**Kick-off: six-axis industrial robot arm**

Contract machining firms are short of people to load lathes and mills. They want a jointed robot arm that tends machines, handles parts and does some welding. They run and repair their robots themselves, so a crash or a worn motor must not mean sending the arm away. We plan 1,500 a year.

**Work**
- Payload 16 kg, its centre up to 120 mm ahead of the tool face and 100 mm off its axis.
- Reach 1,612 mm, from the first axis to the wrist centre.
- Axis speeds, foot to tool: 200, 175, 190, 430, 430 and 630°/s.
- Total travel: 370, 250, 313, 700, 260 and 700°.
- First axis at full speed within 0.4 s, loaded and at full stretch.
- Repeatability ±0.05 mm.
- With the wrist straight, it must enter a round machine opening of 250 mm, 400 mm deep, and turn there.

**Surroundings**
- Floor-mounted, among coolant and swarf; IP65.
- Mass up to 275 kg, for the customers' forklifts.
- Existing floor plates: four M20 anchors on a 310 mm square.
- Tool face to ISO 9409-1-50-7-M6.
- Our existing cabinet holds the drives. It connects by one motor cable and one data cable.

**Upkeep**
- Any motor can be changed on site without dismantling another axis.
- The three main axes need solid end stops. A crash into one may cost a cheap part, never a main one.
- Customers need places to fix their own hoses and a valve block.

**Cost**
Aim for €9,500 to make the arm, without cabinet.

**Means**
We have general machining, gear cutting, grinding, sheet metal, welding, painting and assembly. Regular suppliers cover castings of all kinds, forgings, extrusions, plastic and rubber mouldings, heat treatment, electronics and drive components.

---

## What the load asks of each axis

I start with estimated masses: link arm 36 kg, forearm with its motors 35 kg, wrist 11 kg. They must be checked by weighing.

- A2, stretched level: 9.81 × (16×1.74 + 11×1.45 + 35×0.9 + 36×0.35) = 860 N m.
- A3: 9.81 × (16×0.96 + 11×0.67 + 35×0.1) = about 260 N m.
- A4 and A5: the payload's lever is √(273² + 100²) = 291 mm, so 46 N m, and about 50 with the head.
- A6: 16 × 9.81 × 0.10 = 16 N m.
- A1 lifts nothing on a floor, but accelerates 16×1.90² + 11×1.61² + 35×1.06², about 17 for column and link arm, and about 20 for its motor's rotor, seen through the gears: 163 kg m².

## Decisions

**1. Proportions.** The shoulder stands 160 mm out from A1. The link arm is 780 mm long, and the wrist centre lies 655 mm along and 150 mm above the elbow. Reach is 160 + 780 + √(655² + 150²) = 1,612 mm.

**2. No counterbalance.** A spring or gas cylinder would relieve A2, but adds a wearing part that the customer pays for. A 2.8 kW motor through 141:1 is rated at 1,000 N m at the axis, against 860.

**3. A link arm on one side.** A fork would need a second bearing at each joint and more width. The reducers' own main bearings can do the work: short of a crash, A1's 1,800 N m peak is the most that it puts sideways into the arm, and the A2 and A3 bearings take tilting moments of 3,430 and 2,000 N m. The forearm comes back into the plane of A1.

**4. A hollow first axis.** A motor on the A1 axis would push the cables outside, where they must wrap through 370°. I put it beside the axis, with 20 teeth driving 64 into a hollow 36.75:1 reducer. Twelve motor and resolver cables and an earth lead rise through the middle. They fill 29% of the tube bush's 43 mm mouth.

**5. Wrist motors behind the elbow.** Two 3.15 kg motors at the wrist would sit about 0.8 m further out, adding 49 N m to A2 and A3, and their cables would have to survive A4's 700°. Instead, three motors drive nested shafts by toothed belts. Mitre gears and a fourth belt carry the motion on to A5 and A6. The price is many small parts, and shafts that turn each other; the controller takes that out.

**6. Reducers.** Cycloidal units serve A1 to A3, where shock is worst. Short strain wave units fit the slim wrist.

| Axis | Static need, N m | Drive, rated / peak | Reducer, rated / peak | Motor speed / limit, rpm |
|---|---|---|---|---|
| A1 | – | 1,100 / 1,800 | 1,176 / 2,940 | 3,920 / 4,500 |
| A2 | 860 | 1,000 / 2,200 | 1,225 / 3,060 | 4,113 / 4,500 |
| A3 | 260 | 430 / 800 | 600 / 1,500 | 3,832 / 4,500 |
| A4 | 50 | 62 / 110 | 76 / 216 | 5,375 / 6,000 |
| A5 | 50 | 63 / 110 | 63 / 137 | 5,805 / 6,000 |
| A6 | 16 | 21 / 40 | 21 / 44 | 5,393 / 6,000 |

The last two speeds include the coupling from the axes before them.

**7. Iron up to the elbow, aluminium beyond.** Base, column and link arm are ductile iron. An aluminium link arm of the same shape would flex about 2.4 times as much, and the mass limit leaves room for iron. Beyond the elbow every kilogram loads A2 and A3, so housing, barrel, wrist and head are A356.

**8. Screwed joints that hold by friction.** The link arm sits on A2 with 32 M6 screws on Ø142. At about 14 kN each and friction of 0.15 they hold 32 × 14,000 × 0.15 × 0.071 = 4,800 N m, against a 2,200 N m peak.

**9. A stop that moves.** A fixed A1 stop cannot allow more than a full turn. A hooked bar on the column therefore pushes a sliding stop in the base, which travels 47 mm each way before it meets a buffer; ±185° uses about 44. A full-speed crash carries ½ × 163 × 3.49² = 990 J, and a buffer takes an estimated 170 J. So the bar is meant to bend. It is a laser-cut part held by two screws. The other 820 J fall to it: its bending force and travel, and the sideways moment that A2's bearings then take, must be worked out before release. A2 and A3 have polyurethane buffers one degree beyond their ranges. These are too small for a full-speed crash: stretched out, A2 carries at least ½ × 104 × 3.05² = 480 J and A3 ½ × 20 × 3.32² = 110 J, but A2's buffer is only as big as A1's, and A3's has a fifth of that volume. The arm must not be released for production until both stops have a cheap screwed-on piece that bends or crushes before a casting suffers, and room for it beyond the axis' range. Its force and travel are still to be worked out. The motors' rotors, seen through the gears, add about 22 kg m² on A2 and 7.5 on A3, which makes 590 and 150 J. If A2's piece gives way over 20 mm, at the buffers' radius of 134 mm, the 590 J take 29.5 kN, the drive's peak of 2,200 N m adds 16.4 kN until it is cut, and the weight of the stretched arm, 860 N m, up to 6.4 kN. Cast blocks and lug must then bear 52 kN, and the link arm must stay clear of column, base and conduit holder for another 8.5° at each end. Over 10 mm, A3's piece comes to 23 kN and 4° in the same way. The model doesn't have either yet: it still shows A2 and A3 with only the small buffers.

**10. Cables outside the gears.** From the column, the harness runs in a 38 mm conduit through the hollow link arm to the forearm. Ball-joint holders grip it at both ends and in the middle of the link arm. Nothing electric goes past the forearm. Resolver plugs are M15 and power plugs M17 or M23, so neither fits the other's socket. The resolver board sits behind the connector plate in its own sealed cover, because the base is open and drains.

## How it is made

- **Large housings:** sand castings, then milled. At 1,500 a year, die-casting tools of this size would not pay, and welded boxes would need more labour each. The shapes need draft, cores and stock on the machined faces.
- **A2 and A3 seats:** reducer and motor seats are bored in one set-up, because the input gear's mesh depends on them.
- **Head covers and board cover:** die-cast in A380, with holes formed by pins.
- **A1 gears:** 16MnCr5, hobbed and case-hardened.
- **Drive shafts:** the two tubes are sawn from drawn tube and ground; the inner shaft is cut from hardened shafting.
- **Pulleys:** 7075, turned, broached and milled.
- **Brackets, stop parts and connector plate:** laser-cut; the brackets are bent once.
- **Bought:** motors with brakes, reducers, mitre gears, belts, bearings, seals, buffers and connectors.

## Order of assembly

1. Fit cable tube and sliding stop to the base. Put the A1 reducer into the column, lower the column and screw it from below.
2. Fit stop bar, A1 motor, A2 reducer and A2 motor, then the link arm.
3. Build the forearm housing with the A3 drive and barrel, and hang it on the link arm.
4. Fit A4 reducer, outer shaft and adapter.
5. Build the wrist on a bench, with its two inner shafts, and slide it in from the front.
6. Fit pulleys, belts, motor plate and wrist motors. Each motor slides 1.5 mm either way to tension its belt, which is reached through two covered windows.
7. Draw in the harness, plug the motors and close the base.
8. Test earth and brakes, master the axes and run in. Each gear room has been filled along the way, before its last plug went in.

For service, each motor comes out with its own pinion or pulley after four screws and two plugs. A wrist motor's belt is guided back on through a window. The axis must be propped first, since the brake leaves with the motor. A2 and A3 must also be drained.

## Check against the brief

| Target | Verdict |
|---|---|
| 16 kg at the stated offset | Static torque within every drive's and reducer's rating, on estimated masses; to be tested |
| Reach | Met, 1,612 mm |
| Speeds | Met by motor speed; loaded cycles to be tested |
| Travel | Met: 370, 250, 313, 700, 260, 700° |
| A1 at speed in 0.4 s | Estimated 3.49 ÷ (1,800/163) = 0.32 s; to be tested |
| ±0.05 mm | To be tested |
| 250 mm opening, 400 deep | Met; the turning wrist stays within 207 mm, and the slim forearm is 502 mm long |
| IP65 | To be tested |
| 275 kg | Met, 245 kg |
| Floor plate, tool face | Met: four M20 holes on a 310 mm square; seven M6 and a 6 mm pin hole on Ø50 |
| Two cables to the cabinet | Met in number, with one motor and one data socket; their pins and the motors' currents must still be checked against the existing cabinet |
| Motor change | Met: four screws and two plugs, with no other axis dismantled; the axis is then mastered again |
| End stops, cheap crash | Stops fitted, but not met on A2 and A3, whose buffers are too small (decision 9); that only the bar or a buffer suffers on A1 is to be worked out, then tested |
| Hoses and valve block | Met: two pads with two M6 each on the link arm, four M8 on the forearm |
| Some welding | Not shown; the steel tool flange isn't insulated, so an insulating torch mount has to be specified |
| €9,500 | Not costed; sand castings, no counterbalance and sheet brackets serve it, but quotes and our own hours must be added up before release |

Weak spots that stay open:

- The conduit should keep a 114 mm radius, but comes to an estimated 92 at the ends of A2 and A3, and perhaps 71 if it lies badly. Its free lengths or holders must change, or a conduit made for the tighter bend be chosen; then its life needs a test.
- A5 and A6 are rated right up to their reducers' limits. The reducers' life in a typical loading cycle is still to be calculated.
- A4 to A6 have no solid stops; only the controller limits them. The brief asks for none, but an overrun of A5 drives the head against the neck, so the cabinet's limit for it must be proved.

design.py (build123d, millimetres) builds the pieces and their assembly, and ends with product, the parts list, where each made piece names the folder of its shop programs. Its other words: bodies: what moves as one, the first standing still; joins: how the copies of a body hold; joints: a tree, each at 0 in the pose drawn; stops: copies that meet at the end of a range; couples: gears, screws, belts and cables; followers: pushed along until they touch; cables: drawn only; order: each copy with the way it comes from, and how far; show: about six seconds of the product at work; stands: false if it is held, hung or bolted down; mounted: what a wall, door or bench holds; pushed: stays until it is moved on; yearly: how many are made in a year; spec: the ratings, loads, sizes and flows of such a product; drives: what moves each axis; tools: tool points with their payload; tolerances: datums, sizes and fits that matter, by piece. Part 1 of 5:

FILE: design.py
"""Six-axis industrial robot arm: 16 kg payload, 1612 mm reach."""
import math
from collections import namedtuple
from functools import cache

from build123d import *

# ---------------------------------------------------------------- axes
SHOULDER_OUT, SHOULDER_UP = 160, 520
LINK_LENGTH = 780
FOREARM_UP, FOREARM_LENGTH = 150, 655
FLANGE_OUT = 153
TURN, LEAN, BEND = -23, 114.5, 96.5
A1_ZERO = -90  # the base faces -y
A2_RANGE, A3_RANGE, OVERRUN = (-65, 185), (-138, 175), 1  # as LEAN and BEND; the buffers meet so far past the ends

X, Y, Z = Vector(1, 0, 0), Vector(0, 1, 0), Vector(0, 0, 1)
BASE = Location()
COLUMN = Rot(0, 0, TURN)
LINK = COLUMN * Pos(SHOULDER_OUT, 0, SHOULDER_UP) * Rot(0, -LEAN, 0)
ARM = LINK * Pos(LINK_LENGTH, 0, 0) * Rot(0, BEND, 0)
WRIST = ARM * Pos(FOREARM_LENGTH, 0, FOREARM_UP)

# ---------------------------------------------------------------- standards
DRAFT, FACE_DRAFT = 1.5, 1.2  # of castings, and of their large flat faces
STOCK = 3  # left on cast faces that are machined
LEAD = 0.5  # lead-in chamfer
TUBE_PRESS = 0.06  # interference of a ground seat in a bored H7 hole
SEAT = 0.02  # interference of a bearing's outer ring that only a shoulder holds
JOURNAL, TURNING_SEAT = 0.01, 0.028  # of rings that turn under their load: on a ground shaft (k5), and in aluminium (within P7), which lets go as it warms
RETAINER = 0.02  # play under a ring that is slid on by hand with bearing retainer, where a press would push through other bearings' balls
SLIP, REDUCER_SLIP, FOREARM_SLIP = 0.04, 0.08, 0.1  # play of a spigot in its seat
CLOSE_SLIP = 0.02  # of those that set a gear's mesh: the A2 and A3 reducers and the bearing sleeve
Thread = namedtuple("Thread", "pitch clear head key")
METRIC = {3: Thread(0.5, 3.4, 5.5, 2.5), 4: Thread(0.7, 4.5, 7, 3), 5: Thread(0.8, 5.5, 8.5, 4), 6: Thread(1, 6.6, 10, 5),
          8: Thread(1.25, 9, 13, 6), 10: Thread(1.5, 11, 16, 8), 12: Thread(1.75, 13.5, 18, 10), 20: Thread(2.5, 22, 30, 17)}
BEARINGS = {"696": (6, 15, 5), "688": (8, 16, 5), "608": (8, 22, 7), "628": (8, 24, 8), "6903": (17, 30, 7), "6003": (17, 35, 10), "6805": (25, 37, 7),
            "6809": (45, 58, 7), "6813": (65, 85, 10), "3901": (12, 24, 10)}  # all but 6813 sealed
Key = namedtuple("Key", "width seat hub")  # DIN 6885 A: its depth in the shaft and in the hub
SMALL_KEY, BIG_KEY, MOTOR_KEY, HUB_KEY_L = Key(2, 1.2, 1), Key(3, 1.8, 1.4), Key(5, 3, 2.3), 10
Circlip = namedtuple("Circlip", "bore groove thick width")  # DIN 472, and its groove
NECK_CLIP, PULLEY_CLIP, CROSS_CLIP = Circlip(35, 37, 1.5, 1.6), Circlip(30, 31.4, 1.2, 1.3), Circlip(24, 25.2, 1.2, 1.3)
Buffer = namedtuple("Buffer", "d length stud stud_l")  # polyurethane on a steel plate
DOWEL, DOWEL_SEAT = (5, 16), 9  # ISO 2338 pins, and how deep they are pressed in
CORD, CORD_GROOVE = 2, (1.6, 2.8)  # O-ring cord; depth and width of its groove
GASKET_SHEET, GASKET_T = 1, 0.8  # flat gaskets, free and as squeezed
TOOLING_D = 7  # holes by which the iron castings are screwed to the mill's table
PLUG_D, PLUG_PITCH, PLUG_RING = 10, 1, (10.2, 13.9, 1)  # oil plugs and mastering cartridges; the plugs' copper ring
CARTRIDGE_L, SHORT_CARTRIDGE_L, NOTCH = 18, 12, (4, 2)  # a cartridge's pin drops into its notch where the axis is mastered: A1, A2, A3 and A5
GAUGE_SLOT = (14, 4, 1.5)  # A4 and A6 are mastered with a gauge that bridges two slots


def spaced(count, start=0):
    return tuple(start + k * 360 / count for k in range(count))


def in_pockets(step):
    """Five screws in each of four pockets that lie between the ribs."""
    return tuple(mid + k * step for mid in spaced(4, 45) for k in range(-2, 3))


# ---------------------------------------------------------------- bought drives, insides
Ring = namedtuple("Ring", "pcd angles screw")
Reducer = namedtuple("Reducer", "od flange body_d body_l collar_d collar_z out_d out_z pilot_d pilot_l back bore case out ratio")
A1_GEAR = Reducer(250, 22, 199, 8, 199, 57, 176, 63, 130, 5, 0, 65, Ring(228, spaced(14), 10), Ring(152, spaced(12, 15), 12), 36.75)
A2_GEAR = Reducer(222, 22, 184, 33, 180, 34, 168, 47, 122, 6, 0, 38, Ring(200, spaced(24, 11), 8), Ring(142, spaced(32), 6), 141)
A3_GEAR = Reducer(186, 22, 152, 28, 150, 33, 138, 46, 96, 6, 0, 38, Ring(168, spaced(28), 6), Ring(116, spaced(28), 6), 121)
A4_GEAR = Reducer(122, 26, 100, 22, 100, 29, 88, 32, 40, 3, 6, 33, Ring(110, spaced(20, 9), 4), Ring(53, spaced(10, 18), 5), 50)
A5_GEAR = Reducer(112, 24, 76, 24, 78, 25, 68, 26, 0, 0, 7, 30, Ring(94, (30, 90, 135, 225, 270, 330), 5), Ring(46, spaced(8, 22.5), 5), 80)
A6_GEAR = Reducer(80, 21, 62, 16, 62, 22, 54, 23, 24, 2, 6, 19, Ring(71, spaced(16, 11.25), 3), Ring(44, spaced(8, 22.5), 4), 50)
CAMS, INPUT_PILOT = {A4_GEAR: 80, A5_GEAR: 60, A6_GEAR: 43}, (16, 8)  # wave generators; the second journal of an input shaft, inside the output
# The outputs of the A5 and A6 units are hollow, so that a pin backs the input while its mitre gear is pressed home; the head's cheek shuts one, a sunk oil plug the other
ANVIL_WAY, A6_PLUG_SINK = 13, (16, 4)
A6_PLUG_Z = A6_GEAR.out_z + A6_GEAR.pilot_l - A6_PLUG_SINK[1]
Motor = namedtuple("Motor", "side length flange cap pilot pitch screw shaft_d shaft_l rotor_d rotor_l plug slots", defaults=(None,))  # slots: their angle, where the flange has them in place of holes
BIG_MOTOR = Motor(108, 213, 10, 20, 95, 90, 8, 22, 44, 62, 100, 23)
SHOULDER_MOTOR = BIG_MOTOR._replace(length=183, cap=0, rotor_l=72)
ELBOW_MOTOR = Motor(100, 165, 10, 0, 80, 82, 8, 22, 44, 54, 50, 23)
WRIST_MOTOR = Motor(72, 164, 8, 0, 50, 58, 6, 14, 23, 32, 48, 17, 55)  # its slots lie midway between the A4 and the A6 belt, so that one motor serves both
SWIVEL_MOTOR = WRIST_MOTOR._replace(shaft_l=46, slots=-18)  # its shaft runs on under the A5 belt
SLIDE, SLIDE_SCREW, SLIDE_WASHER = 1.5, 5, (5.3, 10, 1)  # a wrist motor slides so far each way in its slots: in to put its belt on slack, out to draw it tight
SLIDE_BORE = WRIST_MOTOR.pilot + 2 * SLIDE
MOTOR_PILOT_L, MOTOR_FACE_Y = 2.5, 4  # the A2 and A3 motors seat at this y
KEY_W, KEY_TOP, KEY_L = 6, 13.5, 24  # DIN 6885 key of the main motors' shafts
KEY_FROM, INPUT_START, INPUT_SEAT, INPUT_END = 8, 4, 77, 87  # key, pinion and its screw, from the motor's face
SIGNAL_PLUG = 15  # smaller than every power plug, so that neither fits the other's socket
PLUG_LENGTH, PLUG_THREAD, SOCKET_BACK = 44, 8, 30

# ---------------------------------------------------------------- base
FOOT, FOOT_T, FOOT_R, FOOT_PITCH = 370, 22, 14, 310
FOOT_RELIEF, FOOT_WASHER = (216, 5), (21, 37, 3)
DRUM_D, DRUM_WALL, RIM_D, RIM_Z, BASE_TOP = 356, 12, 366, 269, 291
DECK_T = 20
BOX_W, BOX_Z, BOX_Y = 200, (48, 257), 240  # connector box
WINDOW_W, WINDOW_Z = 166, (68, 228)
PANEL_T, PANEL_Z = 4, (50, 248)
PANEL_SCREWS = [(x, z) for x in (-93, 93) for z in (60, 141, 222)]
STOP_R, STOP_Z, STOP_ROOT, STOP_TIP = 212, 349, 89, 279  # the hooked stop bar of A1; in a crash at full speed it bends, and its deep socket stays sound
STOP_W, STOP_H, STOP_EDGE, STOP_SCREWS_X = 20, 24, 4, (100, 120)
STOP_SCREW_SEAT = 22  # the spot faces lie under the collar's cone all round, so that both heads bear square
STOP_COLLAR, STOP_SOCKET_R = [(33, 116), (20, 138)], 5.5  # the cone round the bar's root: radius and x; the socket's round corners lie above and below the bar's flat sides
LEDGE_W, LEDGE_Z = 300, (220, 267)  # carries the trailing stop
SLOT_Y, SLOT_L, SLOT_W, SLOT_DEPTH, SLOT_TOP = 211, 166, 20.4, 25, 264
SLIDER_L, SLIDER_T, FINGER, FINGER_ROOT, FINGER_TOP = 72, 20, (30, 14), 5, 320  # the foot is too long to tip and lock; the finger meets the bar close under its bend
STOP_SPRING, STOP_WASHER, SPRING_STROKE = (13.5, 40, 50), (17, 40, 6), 22  # ISO 10069-1 elastomer spring, and the DIN 7349 washer that spreads the slider's push on it
SPRING_ROOM, SPRING_DEPTH, SPRING_ROOF, SPRING_RIB = 49, 33, (46, 9.5), 6  # its pocket, and a recess under the guide, leave it room to bulge; a rib in the recess holds it down
GUIDE_W, GUIDE_T, GUIDE_SINK, GUIDE_SCREWS_X, GUIDE_SCREW_Y = 54, 12, 8.5, (-70, -30, 30, 70), 18  # the screws stand where a blow lifts the slider's tail
TUBE_D, TUBE_BORE, TUBE_SEAT, TUBE_COLLAR, TUBE_CONE = 55, 49, 56, 60, (1.8, 5)  # cable tube, and the lead-in for its seal
TUBE_BUSH = (43, 54, 3, 12)  # bore, collar, and the lengths of collar and shank
CLIP_D, CLIP_W, CLIP_WALL, CLIP_T, CLIP_TAB = 28, 15, 2.8, 2, 10  # P-clips
POST, SHORT_POST = (6.4, 12, 60), (6.4, 12, 25)  # their spacers
POST_R, POST_TURN = 95, 35  # the harness has a metre between this clip and the high one, and is clipped untwisted with A1 in mid range
HIGH_CLIP, LOW_CLIP, LOW_CLIP_TURN = Vector(48, 8, 455), (-140, 94), 137
DRAIN_R = 47  # the A1 oil runs out through the reducer's carrier and the deck
BOND_R, BOND_TURN = 78, 120  # where the earth lead meets the base
EARTH_WASHER, BOND_WASHER = (8.4, 15, 0.8), (6.4, 11, 0.7)  # serrated, to bite into the metal; drawn plain and pressed flat

# ---------------------------------------------------------------- column
DISC_D, DISC_Z, DISC_TOP = 370, 293, 319
DECK_Z = DISC_Z - A1_GEAR.out_z
HUMP_TOP = 377
FORK_PAD, FORK_PITCH = (48, 184), 108  # four pads for the transport forks: width and distance from the axis
DISC_PADS = [(187, 72, 20), (-186, 50, 2)]  # at its front and rear: the face's x, and the width toward and away from the link arm
MODULE, PINION_TEETH, WHEEL_TEETH = 2, 20, 64
A1_MOTOR_X, A1_MOTOR_Z = -MODULE * (PINION_TEETH + WHEEL_TEETH) / 2, 420
WHEEL_Z, WHEEL_T = 335, 16
WHEEL_RING = Ring(84, spaced(6), 6)
TOP_BEARING_Z, TOP_SEAL, SEAL_GAP = 353, (55, 72, 8), 1.5  # the seal stands clear of the bearing
V_RING, V_RING_Z, V_RING_FACE = (5, 7, 0.7), 378, 72  # a V-ring on the cable tube covers the gap over that seal: its height, fitted width and grip, and the raised face it runs on
PINION_Z, PINION_HUB, PINION_FACE = 333, 34, 20
# up the column's neck: its rear and front, its depth toward and away from the link arm, and the radius of its edges
COLUMN_ROWS = [(311, -16, 164, 88, 64, 44), (334, -15, 135, 67, 49, 35), (368, -14, 135, 56, 36, 25), (412, -9, 186, 54, 21, 17),
               (460, 3, 215, 55, 10, 14), (510, 26, 205, 55, 6, 14), (560, 68, 180, 55, 5, 14)]
SHOULDER_D, A2_SEAT_Y = 232, -65
BRACKET_Y, BRACKET_X, BRACKET_TOP, BRACKET_T = -127, (-112, 40, 82), 386, 3
BRACKET_Z, BRACKET_TOE, BRACKET_WAY = DISC_TOP - 2, -164, (-85, 360, 42)  # foot's level and edge; the cables' hole
BRACKET_SCREWS = [(-68, -150), (66, -150)]
GROMMET = (34, 48, 2.5)  # in that hole: its bore, and its two collars
A1_GAUGE = Vector(-172, -36, BRACKET_Z)
LOW_HOLDER = Vector(-22, BRACKET_Y, 364)
CONDUIT_D, HOLDER_D, HOLDER_L, HOLDER_UP, HOLDER_PITCH = 38, 66, 30, 36, 24
HOLDER_BALL = (56, 38)  # across and long: it grips the conduit, and tilts 20 degrees each way
COLUMN_BOND = Vector(-56, 150, BRACKET_Z - 2)  # seat of the earth lead

# ---------------------------------------------------------------- link arm
LINK_R = (88, 77)  # at the shoulder and at the elbow
LINK_WALL, HUB_T = 7, 14
# along the link: the outer ridge's y, its fall over 100 to each side, and the inner face's y
LINK_BOW = [(-100, -148, 4, -135), (-50, -178, 6, -137), (0, -202, 10, -138), (100, -240, 17, -143), (200, -259, 25, -148),
            (300, -267, 30, -151), (400, -265, 30, -149), (500, -253, 28, -141), (600, -230, 22, -127), (700, -192, 14, -108),
            (780, -150, 8, -99), (865, -112, 4, -96)]
# along the link: half its width at the two planes LINK_SIDES
LINK_WAIST = [(100, 77, 71), (200, 66, 55), (280, 60, 44), (360, 55, 37), (440, 51, 36), (520, 50, 40), (600, 54, 50), (690, 66, 65)]
LINK_SIDES = (-85, -275)
LINK_MOUTHS = [(0, 80, 66, -153), (LINK_LENGTH, 67, 693, -127)]  # axis, radius, centre of the tip, floor
MOUTH_TIP_R = 38
TIES, TIE_PITCH = [(152, -255), (597, -236)], 30  # pads for a customer's hoses
LUG_Y = (-133, -115)
MOUTH_PADS, MOUTH_PAD_X, MOUTH_PAD_W = [(640, -211), (680, -195.5)], (648, 672), 112  # either side of the upper mouth: x and y of their top, their ends, and width over both
A2_BUFFER, A2_BUFFER_R, A2_BUFFER_Y = Buffer(40, 50, 10, 18), 134, -87
A2_STOPS = [(193, 1), (267, -1)]  # each buffer lies square to this radius of the shoulder, with its block on this side
A2_STOP_SEAT, A2_STOP_T, A2_STOP_R, A2_STOP_Y = 38, 35, (100, 160), -107  # the blocks
A2_LUG_R, A2_LUG_Y = (113, 123, 156), -70  # the link arm's lug that meets the buffers
A3_BUFFER, A3_BUFFER_AT, A3_LUG = Buffer(25, 25, 8, 10), Vector(645, -94, 0), (30, 24, -81)  # one on each side of a lug: its length, thickness and end
A3_PAD = (622, 692, -107.5, 32)  # under that lug: its ends, face and half width
LINK_HOLDERS_X, LINK_HOLDER_Y, LINK_HOLDER_WALL = (360, 410), -161, 8  # the conduit is held only here, on a pad in the middle of the hollow
LINK_BOND = Vector(86, -158, 18)  # seat of the earth lead, inside the lower mouth
A2_GAUGE, A2_MASTERED = Vector(-122, LUG_Y[0] + 2, 14), 70
A3_GAUGE, A3_MASTERED = Vector(673, -118, -22), 90

# ---------------------------------------------------------------- arm
ELBOW_D, A3_SEAT_Y = 200, -44
ARM_REAR, ARM_FRONT, BARREL_D = -60, 306, 130
# along the arm: half its width, bottom, top, and the radii of the lower and upper edges
ARM_ROWS = [(-66, 78, 98, 197, 8, 40), (20, 76, 97, 199, 12, 42), (110, 70, 94, 204, 26, 46), (190, 64, 90, 210, 44, 52), (250, 61, 89, 211, 54, 55)]
ARM_WALL = 8
ARM_CREASE = [(ARM_REAR - 2, 80.5), (20, 78.5), (110, 72.5), (190, 66.5), (240, 63)]  # a ridge runs along the near side, level with the A4 axis, as the gusset does along the far one: x, and how far out it stands
ARM_BOSSES, ARM_BOSS_TOP, ARM_BOSS_Y = (38, 185), 216, 26  # for an added load
ARM_RING = Ring(114, in_pockets(13), 5)
Pocket = namedtuple("Pocket", "start end width floor corner")
ARM_POCKET = Pocket(252, 297, 74, 42, 6)
ARM_SPIGOT = 72
SHAFT_WALL = (9, 22)  # carries the outer shaft's bearing
PLATE_T = 10
PLATE_SCREWS, PLATE_PINS = [(-70, 155), (70, 155), (0, 105), (-32, 187), (32, 187)], [(-70, 120), (70, 120)]  # all clear of the motors' O-rings over the whole slide
FLARE_X, FLARE_Y = (-27, 20), (79.5, 158)  # holds the A4 motor
HIGH_HOLDER = Vector(210, -88, 91)  # the middle of its foot; it hangs under the hanger, parallel to A3, and passes behind the link arm when the arm folds
HANGER_Y, HANGER_X, HANGER_STEP, HANGER_TOP, HANGER_TOE = -70, (168, 212, 232), 112, 132, -100
HANGER_T, HANGER_SCREWS = 4, [(180, 120), (200, 120)]
ARM_SIDE_TAPS = [(220, 122), (240, 122)]
ARM_BOND = Vector(140, 0.5, 50)  # seat of the earth lead
A3_STOP_R, A3_STOP_STEP, A3_STOP_Y = (115, 150), -76, -103  # the wedge on the stop block that meets the buffers
ELBOW_POST_R, ELBOW_RIB_TURN = (97, 118), 50  # the rib beside the stop block; a second one, has the A3 notch
HATCH, HATCH_LID, HATCH_PITCH, HATCH_Z = (30, 46), (44, 76, 3), 62, 192  # the belts are guided on and their tension is measured through two windows
HATCHES = [(-31, 0), (-3.5, 117)]
ARM_RIBS = [(HATCHES[0][0], 178.5, 8), (ARM_BOSSES[1], 196, 10)]  # across the inside of the roof, where threads from above must stay blind: x, underside and half width

# ---------------------------------------------------------------- forearm, along the A4 axis from the elbow
A4_SEAT_X = 412
ADAPTER_X, ADAPTER_D, ADAPTER_BORE = (A4_SEAT_X + A4_GEAR.out_z, 496), 118, 64
ADAPTER_POCKET = Pocket(456, 488, 66, 38, 5)
ADAPTER_RING, ADAPTER_WEB = Ring(104, in_pockets(13), 4), 9
BARREL_PLUGS = (348, 380)

# ---------------------------------------------------------------- wrist drive
BELT_PITCH, BELT_W, BELT_PLD, BELT_BACK = 5, 9, 0.57, 1.1  # HTD 5M
GROOVE_R, GROOVE_TIP, GROOVE_DEPTH = 1.6, 0.45, 2.2  # its pulleys' groove
PULLEY_FACE, PULLEY_FLANGE, PULLEY_HUB, PULLEY_LEAD = 11, 1.5, 7.5, 1
SMALL_TEETH, BIG_TEETH = 20, 30
A6_PLANE, A5_PLANE, A4_PLANE = -57, -36, -14  # where the teeth of the three shafts' pulleys begin
PULLEY_KEY_Z, PULLEY_SEAT = 8, (2.8, 9.8)  # from there: the middle of a key; the 6903 in the A4 pulley
SHORT_CENTRES, LONG_CENTRES, SHORT_SLOPE, LONG_SLOPE = 40, 117.23, -18, 3  # belts of 36 and 72 teeth
FLAT = 0.4  # depth of a set screw's flat; keys carry the torque, and the screws only keep the hubs from sliding
SHAFT_LEAD = (0.4, 1.5)  # cone at a shaft's ends
OUTER_SHAFT, MIDDLE_SHAFT, INNER_D = (25, 19), (17, 10.8), 8  # outside and bore
OUTER_X = (A4_PLANE + PULLEY_SEAT[1] + 0.5, 396)
NEEDLE, INNER_SEAL, GUIDE_BUSH = (8, 12, 10), (8, 12, 3), (8, 11, 8)
BUSH_RELIEF, BUSH_DEPTH = (11.1, 130), 144  # a guide bush is pressed in so deep from each end of the middle shaft, which keeps the inner shaft's whirl far above its top speed
INNER_TAIL = -61  # the inner shaft's shoulder; behind it a 696 in the motor plate takes the A6 belt's pull
MIDDLE_TAIL, MIDDLE_RELIEF = (MIDDLE_SHAFT[0] - RETAINER, -2), (16.8, 498)  # the seat of pulley and 6903, and the relief that bearings and seal pass over: their diameters and ends
Mitre = namedtuple("Mitre", "teeth face bore hub back key key_at")  # module 1; lengths from the cones' apex
SMALL_MITRE, BIG_MITRE, MIDDLE_MITRE = Mitre(20, 4.3, 8, 15, 20, SMALL_KEY, 14), Mitre(30, 5, 10, 22, 19, BIG_KEY, 27), Mitre(30, 5, 17, 26, 42, SMALL_KEY, 34)
MIDDLE_TRACK = (499, 510)  # the neck seal runs here, on a hardened band
MITRE_SHANK_END = 34  # the big gear has a shank in place of a bore, which sits in the A5 reducer's input
MITRE_SHAFT_END, SHIM_T = 8, 1  # behind each mitre gear a shim is chosen that sets its mesh
MITRE_PRESS = 0.015  # their bores are so much too tight, and retaining compound holds them against the shims; the keys carry the torque
SMALL_SHIM, BIG_SHIM, MIDDLE_SHIM, NECK_SHIM = (8.1, 10), (10.1, 16), (17.1, 22), (25, 34.9)
FIRST_SEAT = SMALL_MITRE.back + SHIM_T  # where the bearing behind a small gear begins
MITRE_LIP, MITRE_SEAT = (13.5, 1.5), FIRST_SEAT + BEARINGS["688"][2]  # the middle gear holds the 688 that takes the inner shaft's thrust
FRONT_NEEDLE = 24  # depth of its seat, behind the seal
MIDDLE_X, INNER_X = (A5_PLANE, FOREARM_LENGTH - MITRE_SEAT), (INNER_TAIL - BEARINGS["696"][2], FOREARM_LENGTH - MITRE_SHAFT_END)
SLEEVE_D, SLEEVE_COLLAR, SLEEVE_NOSE, SLEEVE_STEPS = 28, 48, 29, (FIRST_SEAT, 34, 37, 45.5, 50)  # bearing sleeve of the rear cross shaft: spigot, collar, the 6809's seat, nose
SLEEVE_RING = Ring(37, spaced(6, 30), 4)  # its screws pass inside the 6809
CROSS_SEAL, CROSS_SEAL_Z, CROSS_BEARING_Z, CROSS_END = (12, 22, 7), 38.5, 39.5, 63  # on each cross shaft: the seal's back, the 628, the pulley's end
KEEPER_D, KEEPER_T = 35, 1.5
IDLER_AT, IDLER_THROW, IDLER_FOOT = (53.5, 25.3), 2.5, (15.5, 2.5, 13)  # eccentric of the wrist belt's roller; its foot: across, high, flats

# ---------------------------------------------------------------- wrist, from the wrist centre
WRIST_REAR = ADAPTER_X[1] - FOREARM_LENGTH
# along the neck: half its height, half its width, and the radius of its edges
NECK_ROWS = [(-146, 55, 55, 50), (-132, 47, 49, 40), (-116, 37, 42, 26), (-95, 28, 36, 15), (-65, 24, 33.5, 10), (-20, 24, 33, 10)]
NECK_SCOOP = (-141, -108, 11, 38, -39)  # two of them: from and to in x and z, and the floor
NECK_PAD, NECK_PAD_H = [(-118, -41), (-54, -34)], 22  # the flat for the type plate: x and y of its ends
DRUM_NEAR, A5_SEAT_Y, SCALLOP_Y = -SLEEVE_STEPS[1], 44, 32
SCALLOP_MOUTH = (17, 20)  # each screw's well in the drum's cone widens to this, so far above the screw's seat
NECK_BORE, NECK_SEAL = 35, (17, 35, 7)
FRONT_BEARING_X, REAR_BEARING_X = -MIDDLE_MITRE.back - SHIM_T, -143  # the two 6003: front of the one, back of the other
NEAR_CHEEK, FAR_CHEEK = (-50, -36), (A5_SEAT_Y + A5_GEAR.out_z, 82)
CHEEK_REAR = (-48, 52, 36)  # an end of a cheek and its cover: x, half height, corner radius
Cover = namedtuple("Cover", "front high edge")
NEAR_COVER, FAR_COVER = Cover((116, 42, 33), 23.5, 6), Cover((100, 43, 33), 13.5, 4)  # the far one covers only screw heads
CROSS_X, A6_SEAT_X, HEAD_REAR = 79.8, 120, 60  # the idler takes up what is left of the belt
COVER_FALL, COVER_WALL = 0.14, 2.5
COVER_SCREWS, COVER_SINK = [(32, -32), (32, 32)], 5.5  # their heads lie so far under the ridge
HEAD_DOWEL, HEAD_DOWELS = (6, 20, 8), Ring(A5_GEAR.out.pcd, (0, 180), 6)  # ISO 8735, with a thread to pull them by: size, and length in the reducer
DIAMOND_D, DIAMOND_LAND, DIAMOND_WAIST = 5.97, 1, 4.8  # the second one is a diamond pin, which forgives 0.07 in the holes' distance
A5_GAUGE_AT = (-35, 12)  # under the near cover
DRUM_PLUG, HEAD_PLUG = (35, -10), (90, 36)  # oil plugs: radius and y on the drum, x and z on the nose
DRUM_FLAT = (17, 5.5)  # a drum plug's seat runs out toward the cone's narrow end, and so has no thin rim: its width and corner radius
# tool flange to ISO 9409-1-50-7-M6
FLANGE_D, FLANGE_PCD, FLANGE_RECESS, FLANGE_PIN = 63, 50, (31.5, 6.5), 6
FLANGE_T = FLANGE_OUT - A6_SEAT_X - A6_GEAR.out_z

# ---------------------------------------------------------------- connector plate
BOARD, BOARD_T, BOARD_Z, BOARD_PITCH, STANDOFF_L = (150, 84), 1.6, 169, (40, 70), 10
RESOLVER_PLUGS, SUPPLY_PLUG = [(x, y) for y in (33, -33) for x in (-40, 0, 40)], (-67, 0)  # on the board
MOTOR_SOCKET_AT, MOTOR_SOCKET, SOCKET_PITCH = (-24, 92), (82, 35), (103, 32)  # bulkhead housing of size 16 B to EN 175301-801: its cut-out and its screws
SOCKET_FLANGE, SOCKET_BODY, SOCKET_PEG = (113, 43.4, 4), (93, 43.4, 29), (6, 5, 44, 17)  # the plug's two levers latch on four pegs: across, long, apart and high
SOCKET_PINS = [(4, -24, 10, 2, 3), (2.5, 1, 7, 3, 4), (1.6, 23, 5.5, 3, 4), (4, 34, 0, 1, 1)]  # phases of A1 and A2, of A3 to A6, six pairs for the brakes, and earth: across, place, pitch, columns, rows
DATA_SOCKET_AT, DATA_SOCKET_D = (64, 92), 20
PANEL_BOND = (39, 80)  # the plate's own earth screw
HOOD, HOOD_WALL, HOOD_FLANGE = (154, 88, 50), 2.5, (162, 114, 3.2)  # the board's cover: its mouth, and a depth that takes the leads' loops
HOOD_SCREWS = [(x, y) for x in (-55, 55) for y in (-52, 52)]
BULKHEADS, BULKHEAD_L = [(x, y) for y in (30, -30) for x in (-40, 0, 40)], 12  # the resolver leads plug into the cover; length of thread outside it
GLAND_AT, GLAND_D, GLAND_H, HOOD_NUT = (-64, 0), 12, 19, (15, 2.8)


# ================================================================ sketches and features
def plane(origin, z_dir, x_dir=None):
    """A plane whose x is the piece's x, or its y where the plane faces along x."""
    return Plane(origin, x_dir=x_dir or (Y if abs(Vector(z_dir).X) > 0.99 else X), z_dir=z_dir)


def at(origin, z_dir, x_dir=None):
    return Location(plane(origin, z_dir, x_dir))


def polar(radius, angle):
    return radius * math.cos(math.radians(angle)), radius * math.sin(math.radians(angle))


def beside(angle, along, across):
    """The point so far along a radius, and so far to its left."""
    (x, y), (u, v) = polar(along, angle), polar(across, angle + 90)
    return x + u, y + v


def ring(face, pattern, height=0):
    """The points of a screw ring, at a height above its face."""
    return [face.from_local_coords((*polar(pattern.pcd / 2, a), height)) for a in pattern.angles]


def outline(points):
    """A closed sketch through (u, v) or (u, v, corner radius)."""
    with BuildSketch() as sketch:
        with BuildLine():
            Polyline(*[p[:2] for p in points], close=True)
        make_face()
        for u, v, radius in (p for p in points if len(p) == 3):
            fillet(sketch.vertices().sort_by_distance((u, v, 0))[0], radius)
    return sketch.sketch if sketch.face().normal_at().Z > 0 else Sketch([-sketch.face()])


def turned(profile, face=Plane.XY):
    """A (radius, height) profile revolved about the normal of a face."""
    with BuildPart() as body:
        revolve(Plane(face.origin, x_dir=face.x_dir, z_dir=-face.y_dir) * outline(profile), Axis(face.origin, face.z_dir))
    return body.part


def stepped(*steps, lead=LEAD):
    """One side of a turned profile from (diameter, from, to) steps; the two ends of the row are chamfered by lead."""
    side = [(d / 2, z) for d, *ends in steps for z in ends]
    (r0, z0), (r1, z1) = side[0], side[-1]
    way = math.copysign(abs(lead), z1 - z0)
    return [(r0 - lead, z0), (r0, z0 + way), *side[1:-1], (r1, z1 - way), (r1 - lead, z1)] if lead else side


def drafted(points, face, front, back=0, angle=DRAFT, edge=0):
    """A cast block: the outline lies in the parting and narrows toward both ends, whose edges may be rounded."""
    with BuildPart() as block:
        for depth, way in ((front, 1), (back, -1)):
            if depth:
                sketch = face * outline(points)
                extrude(sketch if way > 0 else Sketch([-sketch.face()]), amount=depth, taper=angle)
                if edge and depth > 1.5 * edge:
                    fillet(block.faces().sort_by(Axis(face.origin, face.z_dir * way))[-1].edges(), edge)
    return block.part


def roof(face, pull, low, high, reach):
    """A slab between two heights on a face; both its sides rise to a ridge in the parting."""
    rise = reach * math.tan(math.radians(FACE_DRAFT))
    with BuildPart() as slab:
        section = outline([(-reach, low), (0, low - rise), (reach, low), (reach, high), (0, high + rise), (-reach, high)])
        extrude(Plane(face.origin, x_dir=pull, z_dir=pull.cross(face.z_dir)) * section, amount=4 * reach, both=True)
    return slab.part


def lying(side, face, pull):
    """A round cast body whose axis lies in the parting: one side of its profile, rising; its ends are drafted."""
    reach, (r0, low), (r1, high) = max(p[0] for p in side) + 1, side[0], side[-1]
    with BuildPart() as body:
        add(turned([(0, low - 8), (r0, low - 8), *side[side[0][0] == side[1][0]:len(side) - (side[-1][0] == side[-2][0])], (r1, high + 8), (0, high + 8)], face))
        for end, ends, r in ((low, (low, high + 20), r0), (high, (low - 20, high), r1)):
            shift = math.copysign((reach - r) * math.tan(math.radians(FACE_DRAFT)), low + high - 2 * end)
            add(roof(face, pull, *(z + shift for z in ends), reach), mode=Mode.INTERSECT)
    return body.part


def box(u0, u1, v0, v1, radius=0):
    return [(u, v, radius) if radius else (u, v) for u, v in ((u0, v0), (u1, v0), (u1, v1), (u0, v1))]


def ridged(half, low, high, low_r, high_r, angle=DRAFT):
    """A section with round edges whose top and bottom fall away from the parting at u = 0."""
    fall = half * math.tan(math.radians(angle))
    return [(0, low), (half, low + fall, low_r), (half, high - fall, high_r), (0, high), (-half, high - fall, high_r), (-half, low + fall, low_r)]


# Machined features. Each is cut toward -out, from its points.
Bore = namedtuple("Bore", "at out d depth kind clear", defaults=("drill", 0))  # kind: drill, seat, fit, line (a fit without a chamfer) or lead (the chamfer alone); clear: what is cut away above
Tap = namedtuple("Tap", "at out d depth pitch", defaults=(None,))
Skim = namedtuple("Skim", "face points high")  # all that stands on the outline, up to high
Groove = namedtuple("Groove", "at out d depth width")  # inside a bore; depth to its far side
Slot = namedtuple("Slot", "face length width depth")  # with round ends, along the face's x


def cutter(cut):
    """What one Bore, Tap or Groove takes away, along -z."""
    r = cut.d / 2
    if isinstance(cut, Groove):
        return turned(box(0, r, -cut.depth, cut.width - cut.depth))
    if isinstance(cut, Tap):
        pitch = cut.pitch or METRIC[cut.d].pitch
        core = round(cut.d - pitch, 1) / 2
        return turned([(0, 0), (r, 0), (r, -cut.depth), (core, -cut.depth), (core, -cut.depth - 3 * pitch), (0, -cut.depth - 3 * pitch)])
    if cut.kind == "fit":
        return turned([(0, 0), (r + LEAD, 0), (r, -LEAD), (r, -cut.depth), (0, -cut.depth)])
    if cut.kind == "lead":
        return turned([(0, 0), (r + LEAD, 0), (r, -LEAD), (0, -LEAD)])
    return turned(box(0, r, -cut.depth, cut.clear))


def machine(cuts):
    """Takes the machined features away from the part that is being built."""
    for cut in cuts:
        if isinstance(cut, Skim):
            extrude(cut.face * outline(cut.points), amount=cut.high, mode=Mode.SUBTRACT)
        elif isinstance(cut, Slot):
            with BuildSketch(cut.face.offset(-cut.depth)) as slot:
                SlotOverall(cut.length, cut.width)
            extrude(slot.sketch, amount=cut.depth + 2, mode=Mode.SUBTRACT)
        else:
            tool = cutter(cut)
            with Locations(*[plane(point, cut.out) for point in cut.at]):
                add(tool, mode=Mode.SUBTRACT)


def spot(points, out, d, high):
    """Spot faces: flat seats at the points, cleared up to high."""
    return Bore(points, out, d, 0, "seat", high)


def through(points, out, screw, depth):
    return Bore(points, out, METRIC[screw].clear, depth)


def plug_holes(points, out, high, depth):
    """Seat, thread and passage of oil plugs."""
    return [spot(points, out, 16, high), Tap(points, out, PLUG_D, 10, PLUG_PITCH), Bore(points, out, 8.5, depth)]


def pockets(pocket, up=0):
    """The four screw pockets round the forearm."""
    faces = [Plane((0, polar(pocket.floor, a)[0], up + polar(pocket.floor, a)[1]), x_dir=X, z_dir=(0, *polar(1, a))) for a in spaced(4, 45)]
    return [Skim(face, box(pocket.start, pocket.end, -pocket.width / 2, pocket.width / 2, pocket.corner), 26) for face in faces]


def motor_ring(motor):
    return Ring(motor.pitch * math.sqrt(2), spaced(4, 45), motor.screw)


def in_line(face, d, wall):
    """A seat that is bored through its wall from behind, in one set-up with the reducer's seat that it must run true to."""
    return [Bore([face.origin - face.z_dir * wall], -face.z_dir, d, wall + 1, "line"), Bore([face.origin], face.z_dir, d, LEAD, "lead")]


def motor_seat(face, motor, thread, wall=0):
    pilot = in_line(face, motor.pilot, wall) if wall else [Bore([face.origin], face.z_dir, motor.pilot, MOTOR_PILOT_L + 1.5, "fit")]
    return [*pilot, Tap(ring(face, motor_ring(motor)), face.z_dir, motor.screw, thread)]


def earth_seat(face):
    """A bare flat for a ring terminal that points along the face's x, and its thread."""
    return [Skim(face, box(-9, 40, -9, 9, 5.5), 8), Tap([face.origin], face.z_dir, 6, 10)]


def reducer_seat(face, gear, thread, room=2):
    return [Bore([face.origin], face.z_dir, gear.body_d, gear.body_l + room, "fit"), Tap(ring(face, gear.case), face.z_dir, gear.case.screw, thread)]


# The faces on which the drives seat, each looking out of the piece that carries it.
A1_SEAT = plane((0, 0, DISC_Z), -Z)
A2_SEAT = plane((SHOULDER_OUT, A2_SEAT_Y, SHOULDER_UP), -Y)
A3_SEAT = plane((0, A3_SEAT_Y, 0), -Y)
A4_SEAT = plane((A4_SEAT_X, 0, FOREARM_UP), X)
A5_SEAT = plane((0, A5_SEAT_Y, 0), Y)
A6_SEAT = plane((A6_SEAT_X, 0, 0), X)
DECK = plane((0, 0, DECK_Z), Z)
A2_HUB = plane((0, A2_SEAT_Y - A2_GEAR.out_z, 0), Y)
A3_HUB = plane((LINK_LENGTH, A3_SEAT_Y - A3_GEAR.out_z, 0), Y)
A1_MOTOR_SEAT = plane((A1_MOTOR_X, 0, A1_MOTOR_Z), Z)
A2_MOTOR_SEAT = plane((SHOULDER_OUT, MOTOR_FACE_Y, SHOULDER_UP), Y)
A3_MOTOR_SEAT = plane((0, MOTOR_FACE_Y, 0), Y)
SHORT_Y, SHORT_Z = polar(SHORT_CENTRES, SHORT_SLOPE)
LONG_Y, LONG_Z = polar(LONG_CENTRES, LONG_SLOPE)
A4_MOTOR_SEAT = plane((FLARE_X[0], LONG_Y, FOREARM_UP + LONG_Z), -X)
A5_MOTOR_SEAT = plane((ARM_REAR - PLATE_T, SHORT_Y, FOREARM_UP + SHORT_Z), -X)
A6_MOTOR_SEAT = plane((ARM_REAR - PLATE_T, -SHORT_Y, FOREARM_UP + SHORT_Z), -X)
ARM_FACE = plane((ARM_FRONT, 0, FOREARM_UP), X)
WRIST_FACE = plane((WRIST_REAR, 0, 0), -X)
SIDE = plane((0, 0, 0), -Y)  # sketches seen from the link arm's side: x and z


# ================================================================ base
@cache
def base_skin():
    half, r = FOOT / 2, DRUM_D / 2
    with BuildPart() as skin:
        with BuildSketch():
            add(outline(ridged(half, -half - 5.5, half + 5.5, FOOT_R, FOOT_R, 1.1)), rotation=90)
        extrude(amount=2 * FOOT_T, both=True)
        extrude(Plane.YZ * outline(ridged(half + 1, -6, FOOT_T + 3.5, 0.5, 0.5, 1.1)), amount=FOOT, both=True, mode=Mode.INTERSECT)
        for way in (1, -1):  # the foot stands on two strips
            w, h = FOOT_RELIEF[0] / 2, FOOT_RELIEF[1]
            loft([Plane.XZ.offset(way * y) * outline([(-w - 20 - s, -15), (w + 20 + s, -15), (w + s - 4, h + s), (-w - s + 4, h + s)])
                  for y, s in ((0, -3.6), (half + 2, 0))], mode=Mode.SUBTRACT)
        add(lying([(r + 5, 15), (r + 5, 18), (r, 28), (r, RIM_Z - 5), (RIM_D / 2, RIM_Z), (RIM_D / 2, BASE_TOP + 1.5)], Plane.XY, Y))
        fillet(skin.edges(Select.NEW), 3)
        grow = BOX_Y * math.tan(math.radians(DRAFT)) / 2
        add(drafted(box(-BOX_W / 2 - grow, BOX_W / 2 + grow, -BOX_Z[1] - grow, -BOX_Z[0] + grow, 12), plane((0, 120, 0), Y), BOX_Y + STOCK - 120))
        fillet(skin.edges(Select.NEW), 8)
        add(drafted(box(-LEDGE_W / 2 - 4, LEDGE_W / 2 + 4, -LEDGE_Z[1] - 4, 4 - LEDGE_Z[0], 7), plane((0, 80, 0), Y), BOX_Y + STOCK - 80))
        add(turned([(0, 170), (9, 170), (8, half + 2), (0, half + 2)], plane((0, 0, FOOT_T), -Y)))  # boss of the earth screw
    return skin.part


@cache
def base_core():
    r, grow = DRUM_D / 2 - DRUM_WALL, (BOX_Y - 136) * math.tan(math.radians(DRAFT))
    with BuildPart() as core:
        add(lying([(148, -56), (148, 22, 6), (r, 32, 8), (r, 246, 10), (113, DECK_Z - DECK_T - STOCK, 10), (23, DECK_Z - DECK_T - STOCK),
                   (23, DECK_Z + STOCK), (109, DECK_Z + STOCK, 8), (r - 2, 272, 10), (r - 2, 345)], Plane.XY, Y))
        add(drafted(box(-WINDOW_W / 2 - grow, WINDOW_W / 2 + grow, -WINDOW_Z[1] - grow, grow - WINDOW_Z[0], 14), plane((0, 136, 0), Y), BOX_Y + 45 - 136))
    return core.part


FOOT_BOLTS = [Vector(x, y, FOOT_T - 1) for x in (-FOOT_PITCH / 2, FOOT_PITCH / 2) for y in (-FOOT_PITCH / 2, FOOT_PITCH / 2)]
EARTH_AT = Vector(0, -FOOT / 2, FOOT_T)
GUIDE_HOLES = [(x, way * GUIDE_SCREW_Y) for x in GUIDE_SCREWS_X for way in (-1, 1)]
GUIDE_SCREWS = [Vector(x, SLOT_Y + y, SLOT_TOP) for x, y in GUIDE_HOLES]
SLOT_FLOOR = plane((0, SLOT_Y, SLOT_TOP - SLOT_DEPTH), Z)
SPRING_FLOOR = plane((0, SLOT_Y, SLOT_TOP - SPRING_DEPTH), Z)
SPRING_SPANS = [sorted((way * SLOT_L / 2, way * (SLOT_L / 2 + STOP_WASHER[2] + STOP_SPRING[2]))) for way in (1, -1)]
DECK_SCREWS = ring(DECK, A1_GEAR.out, -DECK_T)
POST_AT, BOND_AT, DRAIN_AT = (Vector(*polar(r, a), DECK_Z - DECK_T) for r, a in ((POST_R, POST_TURN), (BOND_R, BOND_TURN), (DRAIN_R, 90)))
BASE_TOOLING = Bore(ring(DECK, Ring(198, spaced(8), 0), STOCK + 1), Z, TOOLING_D, DECK_T + 3 * STOCK)  # they drain the well too
BASE_CUTS = [
    *[Skim(plane((0, 0, 0), -Z), box(x - 56, x + 56, -190, 190), 8) for x in (-140, 140)],
    *[Skim(plane((0, 0, FOOT_T + 5), -Z), box(x - 15, x + 15, -200, 200), FOOT_T + 5) for x in (-FOOT / 2 - 15, FOOT / 2 + 15)],
    through([p - Z * p.Z for p in FOOT_BOLTS], -Z, 20, FOOT_T + 6),
    Bore([Vector(x, -x * 0.7, 0) for x in (-170, 170)], -Z, 10, 14, "fit"),  # for the floor's locating pins
    spot([DECK.origin - Z * DECK_T], -Z, 214, STOCK + 1),
    Tap([POST_AT, BOND_AT], -Z, 6, 11),
    Tap([DRAIN_AT], -Z, PLUG_D, DECK_T - A1_GEAR.pilot_l + 1, PLUG_PITCH),
    Skim(plane((0, 0, BASE_TOP), Z), box(-190, 190, -190, 190), 7),
    spot([DECK.origin], Z, 184, STOCK + 1),
    Bore([DECK.origin], Z, A1_GEAR.pilot_d, A1_GEAR.pilot_l + 1, "fit"),
    Bore([DECK.origin - Z * (A1_GEAR.pilot_l + 1)], Z, TUBE_SEAT, DECK_T, "fit"),
    through(ring(DECK, A1_GEAR.out), Z, A1_GEAR.out.screw, DECK_T + 1),
    spot(FOOT_BOLTS, Z, 40, LEDGE_Z[1]),  # the rear two also clear the ledge for a wrench
    Bore([Vector(A1_GAUGE.X, A1_GAUGE.Y, BASE_TOP).rotate(Axis.Z, A1_ZERO)], Z, *NOTCH),
    Skim(SLOT_FLOOR.offset(SLOT_DEPTH), box(-LEDGE_W / 2 - 14, LEDGE_W / 2 + 14, -GUIDE_W / 2 - 1, GUIDE_W / 2 + 14, 8), 8),
    Skim(SLOT_FLOOR, box(-SLOT_L / 2 - 6, SLOT_L / 2 + 6, -SLOT_W / 2, SLOT_W / 2, 5), SLOT_DEPTH),
    *[Skim(SPRING_FLOOR, box(*span, -SPRING_ROOM / 2, SPRING_ROOM / 2, 4.5), SPRING_DEPTH) for span in SPRING_SPANS],
    Tap(GUIDE_SCREWS, Z, 8, 18),
    Skim(plane((0, BOX_Y, 0), Y), box(-LEDGE_W / 2 - 8, LEDGE_W / 2 + 8, -275, -40), STOCK + 1),
    Tap([Vector(x, BOX_Y, z) for x, z in PANEL_SCREWS], Y, 6, 12),
    spot([EARTH_AT], -Y, 20, 3),
    Tap([EARTH_AT], -Y, 8, 14),
]


def make_base():
    with BuildPart() as base:
        add(base_skin())
        add(base_core(), mode=Mode.SUBTRACT)
        machine([BASE_TOOLING, *BASE_CUTS])
    return base.part


# ================================================================ column
def neck_section(rear, front, near, far, radius):
    """Widest in the parting, with draft to both sides."""
    far_r = min(radius, 0.75 * far)
    return outline([(rear, 0), (rear + near / 16, -near, radius), (front - near / 16, -near, radius), (front, 0), (front - far / 16, far, far_r), (rear + far, far, far_r)])


def round_shoulder(angle, along, across=0):
    x, z = beside(angle, along, across)
    return SHOULDER_OUT + x, SHOULDER_UP + z


def buffer_seat(angle, side):
    """The drafted face of a stop block, under the middle of its buffer."""
    (x, z), (u, v), (flat, lean) = round_shoulder(angle, A2_BUFFER_R, side * A2_STOP_SEAT), polar(-side, angle + 90), polar(1, DRAFT)
    return Plane((x, A2_BUFFER_Y, z), z_dir=(u * flat, -lean, v * flat))

@cache
def column_skin():
    r, (pad_w, pad_y) = DISC_D / 2, FORK_PAD
    side = BIG_MOTOR.side / 2
    with BuildPart() as skin:
        add(lying([(r, DISC_Z - 1.5), (r, DISC_TOP - 4), (r - 2, DISC_TOP - 1)], Plane.XY, Y))
        add(lying([(134, DISC_TOP - 8), (117, DISC_TOP + 8, 20), (102, HUMP_TOP - 16, 22), (84, HUMP_TOP - 2)], Plane.XY, Y))
        fillet(skin.edges(Select.NEW), 6)
        add(lying([(V_RING_FACE / 2 + 1, HUMP_TOP - 6), (V_RING_FACE / 2 - 1, V_RING_Z + 2.5)], Plane.XY, Y))  # collar for the V-ring
        for x in (-FORK_PITCH / 2, FORK_PITCH / 2):
            add(drafted(box(x - pad_w / 2, x + pad_w / 2, DISC_Z - 5, DISC_TOP + 4, 5), SIDE, pad_y + 2, pad_y + 2, 1.2))
        for x, near, far in DISC_PADS:
            add(drafted(box(*sorted((0.8 * x, x)), DISC_Z - 3, DISC_TOP + 2, 2), SIDE, near, far, 1.2))
        # pedestal of the A1 motor
        add(turned([(0, DISC_TOP - 4), (side + 4, DISC_TOP - 4), (side - 1, 394, 3), (45, 400, 2), (45, 412), (0, 412)], plane((A1_MOTOR_X, 0, 0), Z)))
        add(drafted(box(A1_MOTOR_X - side - 1, A1_MOTOR_X + side + 1, 404, A1_MOTOR_Z + 4, 3), SIDE, side, side))
        # neck and shoulder
        loft([Plane.XY.offset(z) * neck_section(*row) for z, *row in COLUMN_ROWS])
        add(lying(STOP_COLLAR, plane(Z * STOP_Z, X), Y))
        add(turned([(0, -MOTOR_FACE_Y - 8), (100, -MOTOR_FACE_Y - STOCK, 5), (SHOULDER_D / 2 + 1, 0), (SHOULDER_D / 2 - 1.5, -A2_SEAT_Y + 2), (0, -A2_SEAT_Y + 8)],
                   plane((SHOULDER_OUT, 0, SHOULDER_UP), -Y)))
        add(drafted(box(SHOULDER_OUT + 20, SHOULDER_OUT + 91, SHOULDER_UP + 50, SHOULDER_UP + 112, 8), SIDE, -A2_SEAT_Y - 1, 4, edge=2.5))  # lug on the shoulder
        seat = A2_STOP_SEAT + A2_BUFFER_Y * math.tan(math.radians(DRAFT))
        for angle, way in A2_STOPS:
            add(drafted([(*round_shoulder(angle, r, way * t), 3.5) for r, t in box(*A2_STOP_R, seat, seat + A2_STOP_T)], SIDE, 2.5 - A2_STOP_Y, 2))
    return skin.part


@cache
def column_cores():
    with BuildPart() as gear_room:
        add(lying([(95, 245), (95, DISC_Z + 5, 4), (74, DISC_Z + 14, 6), (72, TOP_BEARING_Z - 3, 5), (26, TOP_BEARING_Z - 3),
                   (26, V_RING_Z + 2.5), (V_RING_FACE / 2 + 2, V_RING_Z + 3, 3), (V_RING_FACE / 2 + 2, V_RING_Z + 14, 4), (30, V_RING_Z + 22, 4), (30, 600)], Plane.XY, Y))
        add(lying([(21, PINION_Z - 10), (27, PINION_Z - 4), (27, 460)], plane((A1_MOTOR_X, 0, 0), Z), Y))
    with BuildPart() as shoulder_room:
        bore = BIG_MOTOR.pilot / 2 - STOCK
        add(turned([(0, -45), (bore - 1.5, -45), (bore, 0), (bore, 29.5, 4), (89, 31, 6), (89, 64), (87.5, 110), (0, 116)], plane((SHOULDER_OUT, 0, SHOULDER_UP), -Y)))
    return [gear_room.part, shoulder_room.part]


STOP_SEAT = plane((STOP_ROOT, 0, STOP_Z), X)
STOP_SCREWS = [Vector(x, STOP_SCREW_SEAT, STOP_Z) for x in STOP_SCREWS_X]
COLUMN_BOND_SEAT = plane(COLUMN_BOND, Z, -X)
A2_ROOM = 5  # for oil, behind the reducer
A2_STOP_FACE = SIDE.offset(-A2_STOP_Y)
COLUMN_PLUGS = [Vector(SHOULDER_OUT + x, MOTOR_FACE_Y, SHOULDER_UP + z) for x, z in ((0, 74), (0, -74))]
A1_PLUGS = [Vector(0, 100, 343), Vector(A1_MOTOR_X, 51, 383)]  # to fill, and to let the air out
COLUMN_TOOLING = Bore([Vector(*polar(168, a), DISC_TOP + 6) for a in (45, 130, 210, 315)], Z, TOOLING_D, 38)
A2_BUFFER_SEATS = [buffer_seat(*stop) for stop in A2_STOPS]
COLUMN_JIG = [Tap([seat.origin], seat.z_dir, A2_BUFFER.stud, A2_BUFFER.stud_l + 3) for seat in A2_BUFFER_SEATS]
LOW_CLIP_AT = Vector(*LOW_CLIP, BRACKET_Z - 2)
COLUMN_CUTS = [
    Skim(A1_SEAT, box(-190, 190, -190, 190), 10),
    *reducer_seat(A1_SEAT, A1_GEAR, 20),
    spot([Vector(0, 0, TOP_BEARING_Z)], -Z, 138, 4),
    Bore([Vector(0, 0, TOP_BEARING_Z)], -Z, BEARINGS["6813"][1] - SEAT, BEARINGS["6813"][2], "fit"),
    Bore([Vector(0, 0, TOP_BEARING_Z + BEARINGS["6813"][2])], -Z, TOP_SEAL[1], TOP_SEAL[2] + SEAL_GAP, "fit"),
    Bore([Vector(0, 0, HUMP_TOP - 7)], -Z, TUBE_D + 3, V_RING_Z - HUMP_TOP + 12, "seat"),
    Groove([Z * V_RING_Z], -Z, V_RING_FACE, 4, 4),  # the V-ring's face is cut from below, through that bore
    Skim(A1_MOTOR_SEAT, box(-66, 64, -66, 66, 11), 5),
    *motor_seat(A1_MOTOR_SEAT, BIG_MOTOR, 18),
    Skim(plane((0, 0, BRACKET_Z), Z), box(-125, 110, -195, BRACKET_Y + BRACKET_T + 1, 5.5), 8),
    Tap([Vector(x, y, BRACKET_Z) for x, y in BRACKET_SCREWS], Z, 8, 15),
    spot([A1_GAUGE, LOW_CLIP_AT], Z, 16, 7),
    Tap([Vector(A1_GAUGE.X, A1_GAUGE.Y, DISC_Z)], -Z, PLUG_D, A1_GAUGE.Z - DISC_Z + 8, PLUG_PITCH),
    Tap([LOW_CLIP_AT], Z, 6, 15),
    *earth_seat(COLUMN_BOND_SEAT),
    *[Skim(A2_STOP_FACE, box(x - 38, x + 38, z - 38, z + 38), 3) for x, z in (round_shoulder(angle, sum(A2_STOP_R) / 2, way * (A2_STOP_SEAT + A2_STOP_T / 2)) for angle, way in A2_STOPS)],
    Bore([A2_STOP_FACE.from_local_coords(round_shoulder(A2_MASTERED, A2_GAUGE.X, A2_GAUGE.Z))], -Y, *NOTCH),
    spot([A2_SEAT.origin], -Y, SHOULDER_D + 2, A2_SEAT_Y - A2_STOP_Y + 1),
    *reducer_seat(A2_SEAT, A2_GEAR, 21, A2_ROOM),
    spot([A2_MOTOR_SEAT.origin], Y, 170, 14),
    *motor_seat(A2_MOTOR_SEAT, BIG_MOTOR, 18, MOTOR_FACE_Y - A2_SEAT_Y - A2_GEAR.body_l - A2_ROOM),
    Tap(COLUMN_PLUGS, Y, PLUG_D, 10, PLUG_PITCH),
    Bore(COLUMN_PLUGS, Y, 8.5, 34),
    *plug_holes(A1_PLUGS, Y, 16, 32),
    Skim(plane(HIGH_CLIP, Y), box(-48, 13, -11, 27, 6), 16),
    Tap([HIGH_CLIP], Y, 6, 12),
    *[cut for way in (Y, -Y) for cut in (Skim(plane(way * FORK_PAD[1] + Z * 305, way), box(-85, 85, -22, 22), 3),
                                         Tap([way * FORK_PAD[1] + Vector(x, 0, 305) for x in (-FORK_PITCH / 2, FORK_PITCH / 2)], way, 10, 18))],
    Skim(STOP_SEAT, box(-STOP_W / 2 - 0.4, STOP_W / 2, STOP_EDGE - STOP_SOCKET_R - STOP_H / 2, STOP_H / 2 - STOP_EDGE + STOP_SOCKET_R, STOP_SOCKET_R), 66),
    spot(STOP_SCREWS, Y, 15, 48),
    through(STOP_SCREWS, Y, 8, STOP_SCREWS[0].Y - STOP_W / 2 + 1),
]


def make_column():
    with BuildPart() as column:
        add(column_skin())
        add(column_cores(), mode=Mode.SUBTRACT)
        machine([COLUMN_TOOLING, *COLUMN_CUTS, *COLUMN_JIG])
    return column.part


# ================================================================ link arm
def a2_lug():
    """Its two flanks lie flat on the buffers' tips when A2 overruns."""
    (inner, shorter, outer), tip = A2_LUG_R, A2_STOP_SEAT - A2_BUFFER.length
    back, forth = A2_STOPS[0][0] - A2_RANGE[1] - OVERRUN, A2_STOPS[1][0] - A2_RANGE[0] + OVERRUN
    return [(inner, 0), beside(back, inner, tip), beside(back, outer, tip), (outer + 1, 0), beside(forth, outer, -tip), beside(forth, shorter, -tip)]


def link_plan(side, inset):
    """The waisted outline of the link arm at one of the planes LINK_SIDES."""
    low, high = (r - inset for r in LINK_R)
    start, end = polar(low, 84), (LINK_LENGTH + polar(high, 96)[0], polar(high, 96)[1])
    with BuildSketch() as plan:
        with BuildLine():
            edge = Spline(start, *[(row[0], row[1 + side] - inset) for row in LINK_WAIST], end, tangents=(polar(1, -6), polar(1, 6)))
            mirror(edge, Plane.XZ)
            ThreePointArc(start, (-low, 0), (start[0], -start[1]))
            ThreePointArc(end, (LINK_LENGTH + high, 0), (end[0], -end[1]))
        make_face()
    return SIDE.offset(-LINK_SIDES[side]) * plan.sketch


def link_body(inset, rows):
    """The bowed, ridged beam, or with an inset the room in it."""
    with BuildPart() as beam:
        loft([Plane.YZ.offset(x) * outline([(out + 1.1 * inset, 0), (out + fall + 1.1 * inset, 100), (inner - 3.5 - inset, 100), (inner - inset, 0),
                                            (inner - 3.5 - inset, -100), (out + fall + 1.1 * inset, -100)]) for x, out, fall, inner in rows])
        loft([link_plan(side, inset) for side in (0, 1)], ruled=True, mode=Mode.INTERSECT)
    return beam.part


@cache
def link_skin():
    with BuildPart() as skin:
        add(link_body(0, LINK_BOW))
        fillet([e for e in skin.edges() if abs(e.position_at(0.5).Z) > 5 and e.length > 60 and e.bounding_box().size.X > 30], 4)
        for hub, r, deep in ((A2_HUB, LINK_R[0] - 3, 37), (A3_HUB, LINK_R[1] - 5, 22)):
            add(lying([(r, -deep), (r, 2)], hub, Z))
        for x, top in TIES:
            add(drafted([(x - 14, -22, 2), (x + 14, -22, 2), (x + 5, 0), (x + 14, 22, 2), (x - 14, 22, 2), (x - 5, 0)], SIDE.offset(-top - 18), 20, angle=3))
        pads = loft([Plane.YZ.offset(x) * outline([(y, 0), (y + 1.6, 60), (y + 11, 60), (y + 11, -60), (y + 1.6, -60)]) for x, y in MOUTH_PADS], mode=Mode.PRIVATE)
        add(pads & drafted(box(*MOUTH_PAD_X, -230, -170), Plane.XY, MOUTH_PAD_W / 2, MOUTH_PAD_W / 2, 3))
        add(extrude(SIDE.offset(60) * outline(a2_lug()), amount=91, mode=Mode.PRIVATE) & roof(SIDE, Z, 1.3 - A2_LUG_Y, 150, 62))
        add(drafted(box(72, 140, -149, A2_STOP_Y - 3, 3), Plane.XY, 2, 44))  # ties that lug to the hub
        add(drafted(box(*A3_PAD[:2], -126, A3_PAD[2], 3), Plane.XY, A3_PAD[3], A3_PAD[3]))
        add(drafted(box(A3_BUFFER_AT.X - A3_LUG[0] / 2, A3_BUFFER_AT.X + A3_LUG[0] / 2, -118, A3_LUG[2], 3), Plane.XY, A3_LUG[1] / 2, A3_LUG[1] / 2))
        with BuildPart() as lug:  # carries the mastering cartridge
            extrude(SIDE.offset(-LUG_Y[1] - 4) * outline([(-50, -62), (-108, -50, 40), (-141, -9.5, 40), (-126, 50, 25), (-50, 66)]), amount=24)
            extrude(Plane.YZ.offset(-150) * outline([(LUG_Y[0] - 1, 0), (LUG_Y[0] + 1, 110), (LUG_Y[1] + 2, 110), (LUG_Y[1] + 4, 0), (LUG_Y[1] + 2, -110), (LUG_Y[0] + 1, -110)]),
                    amount=150, mode=Mode.INTERSECT)
    return skin.part
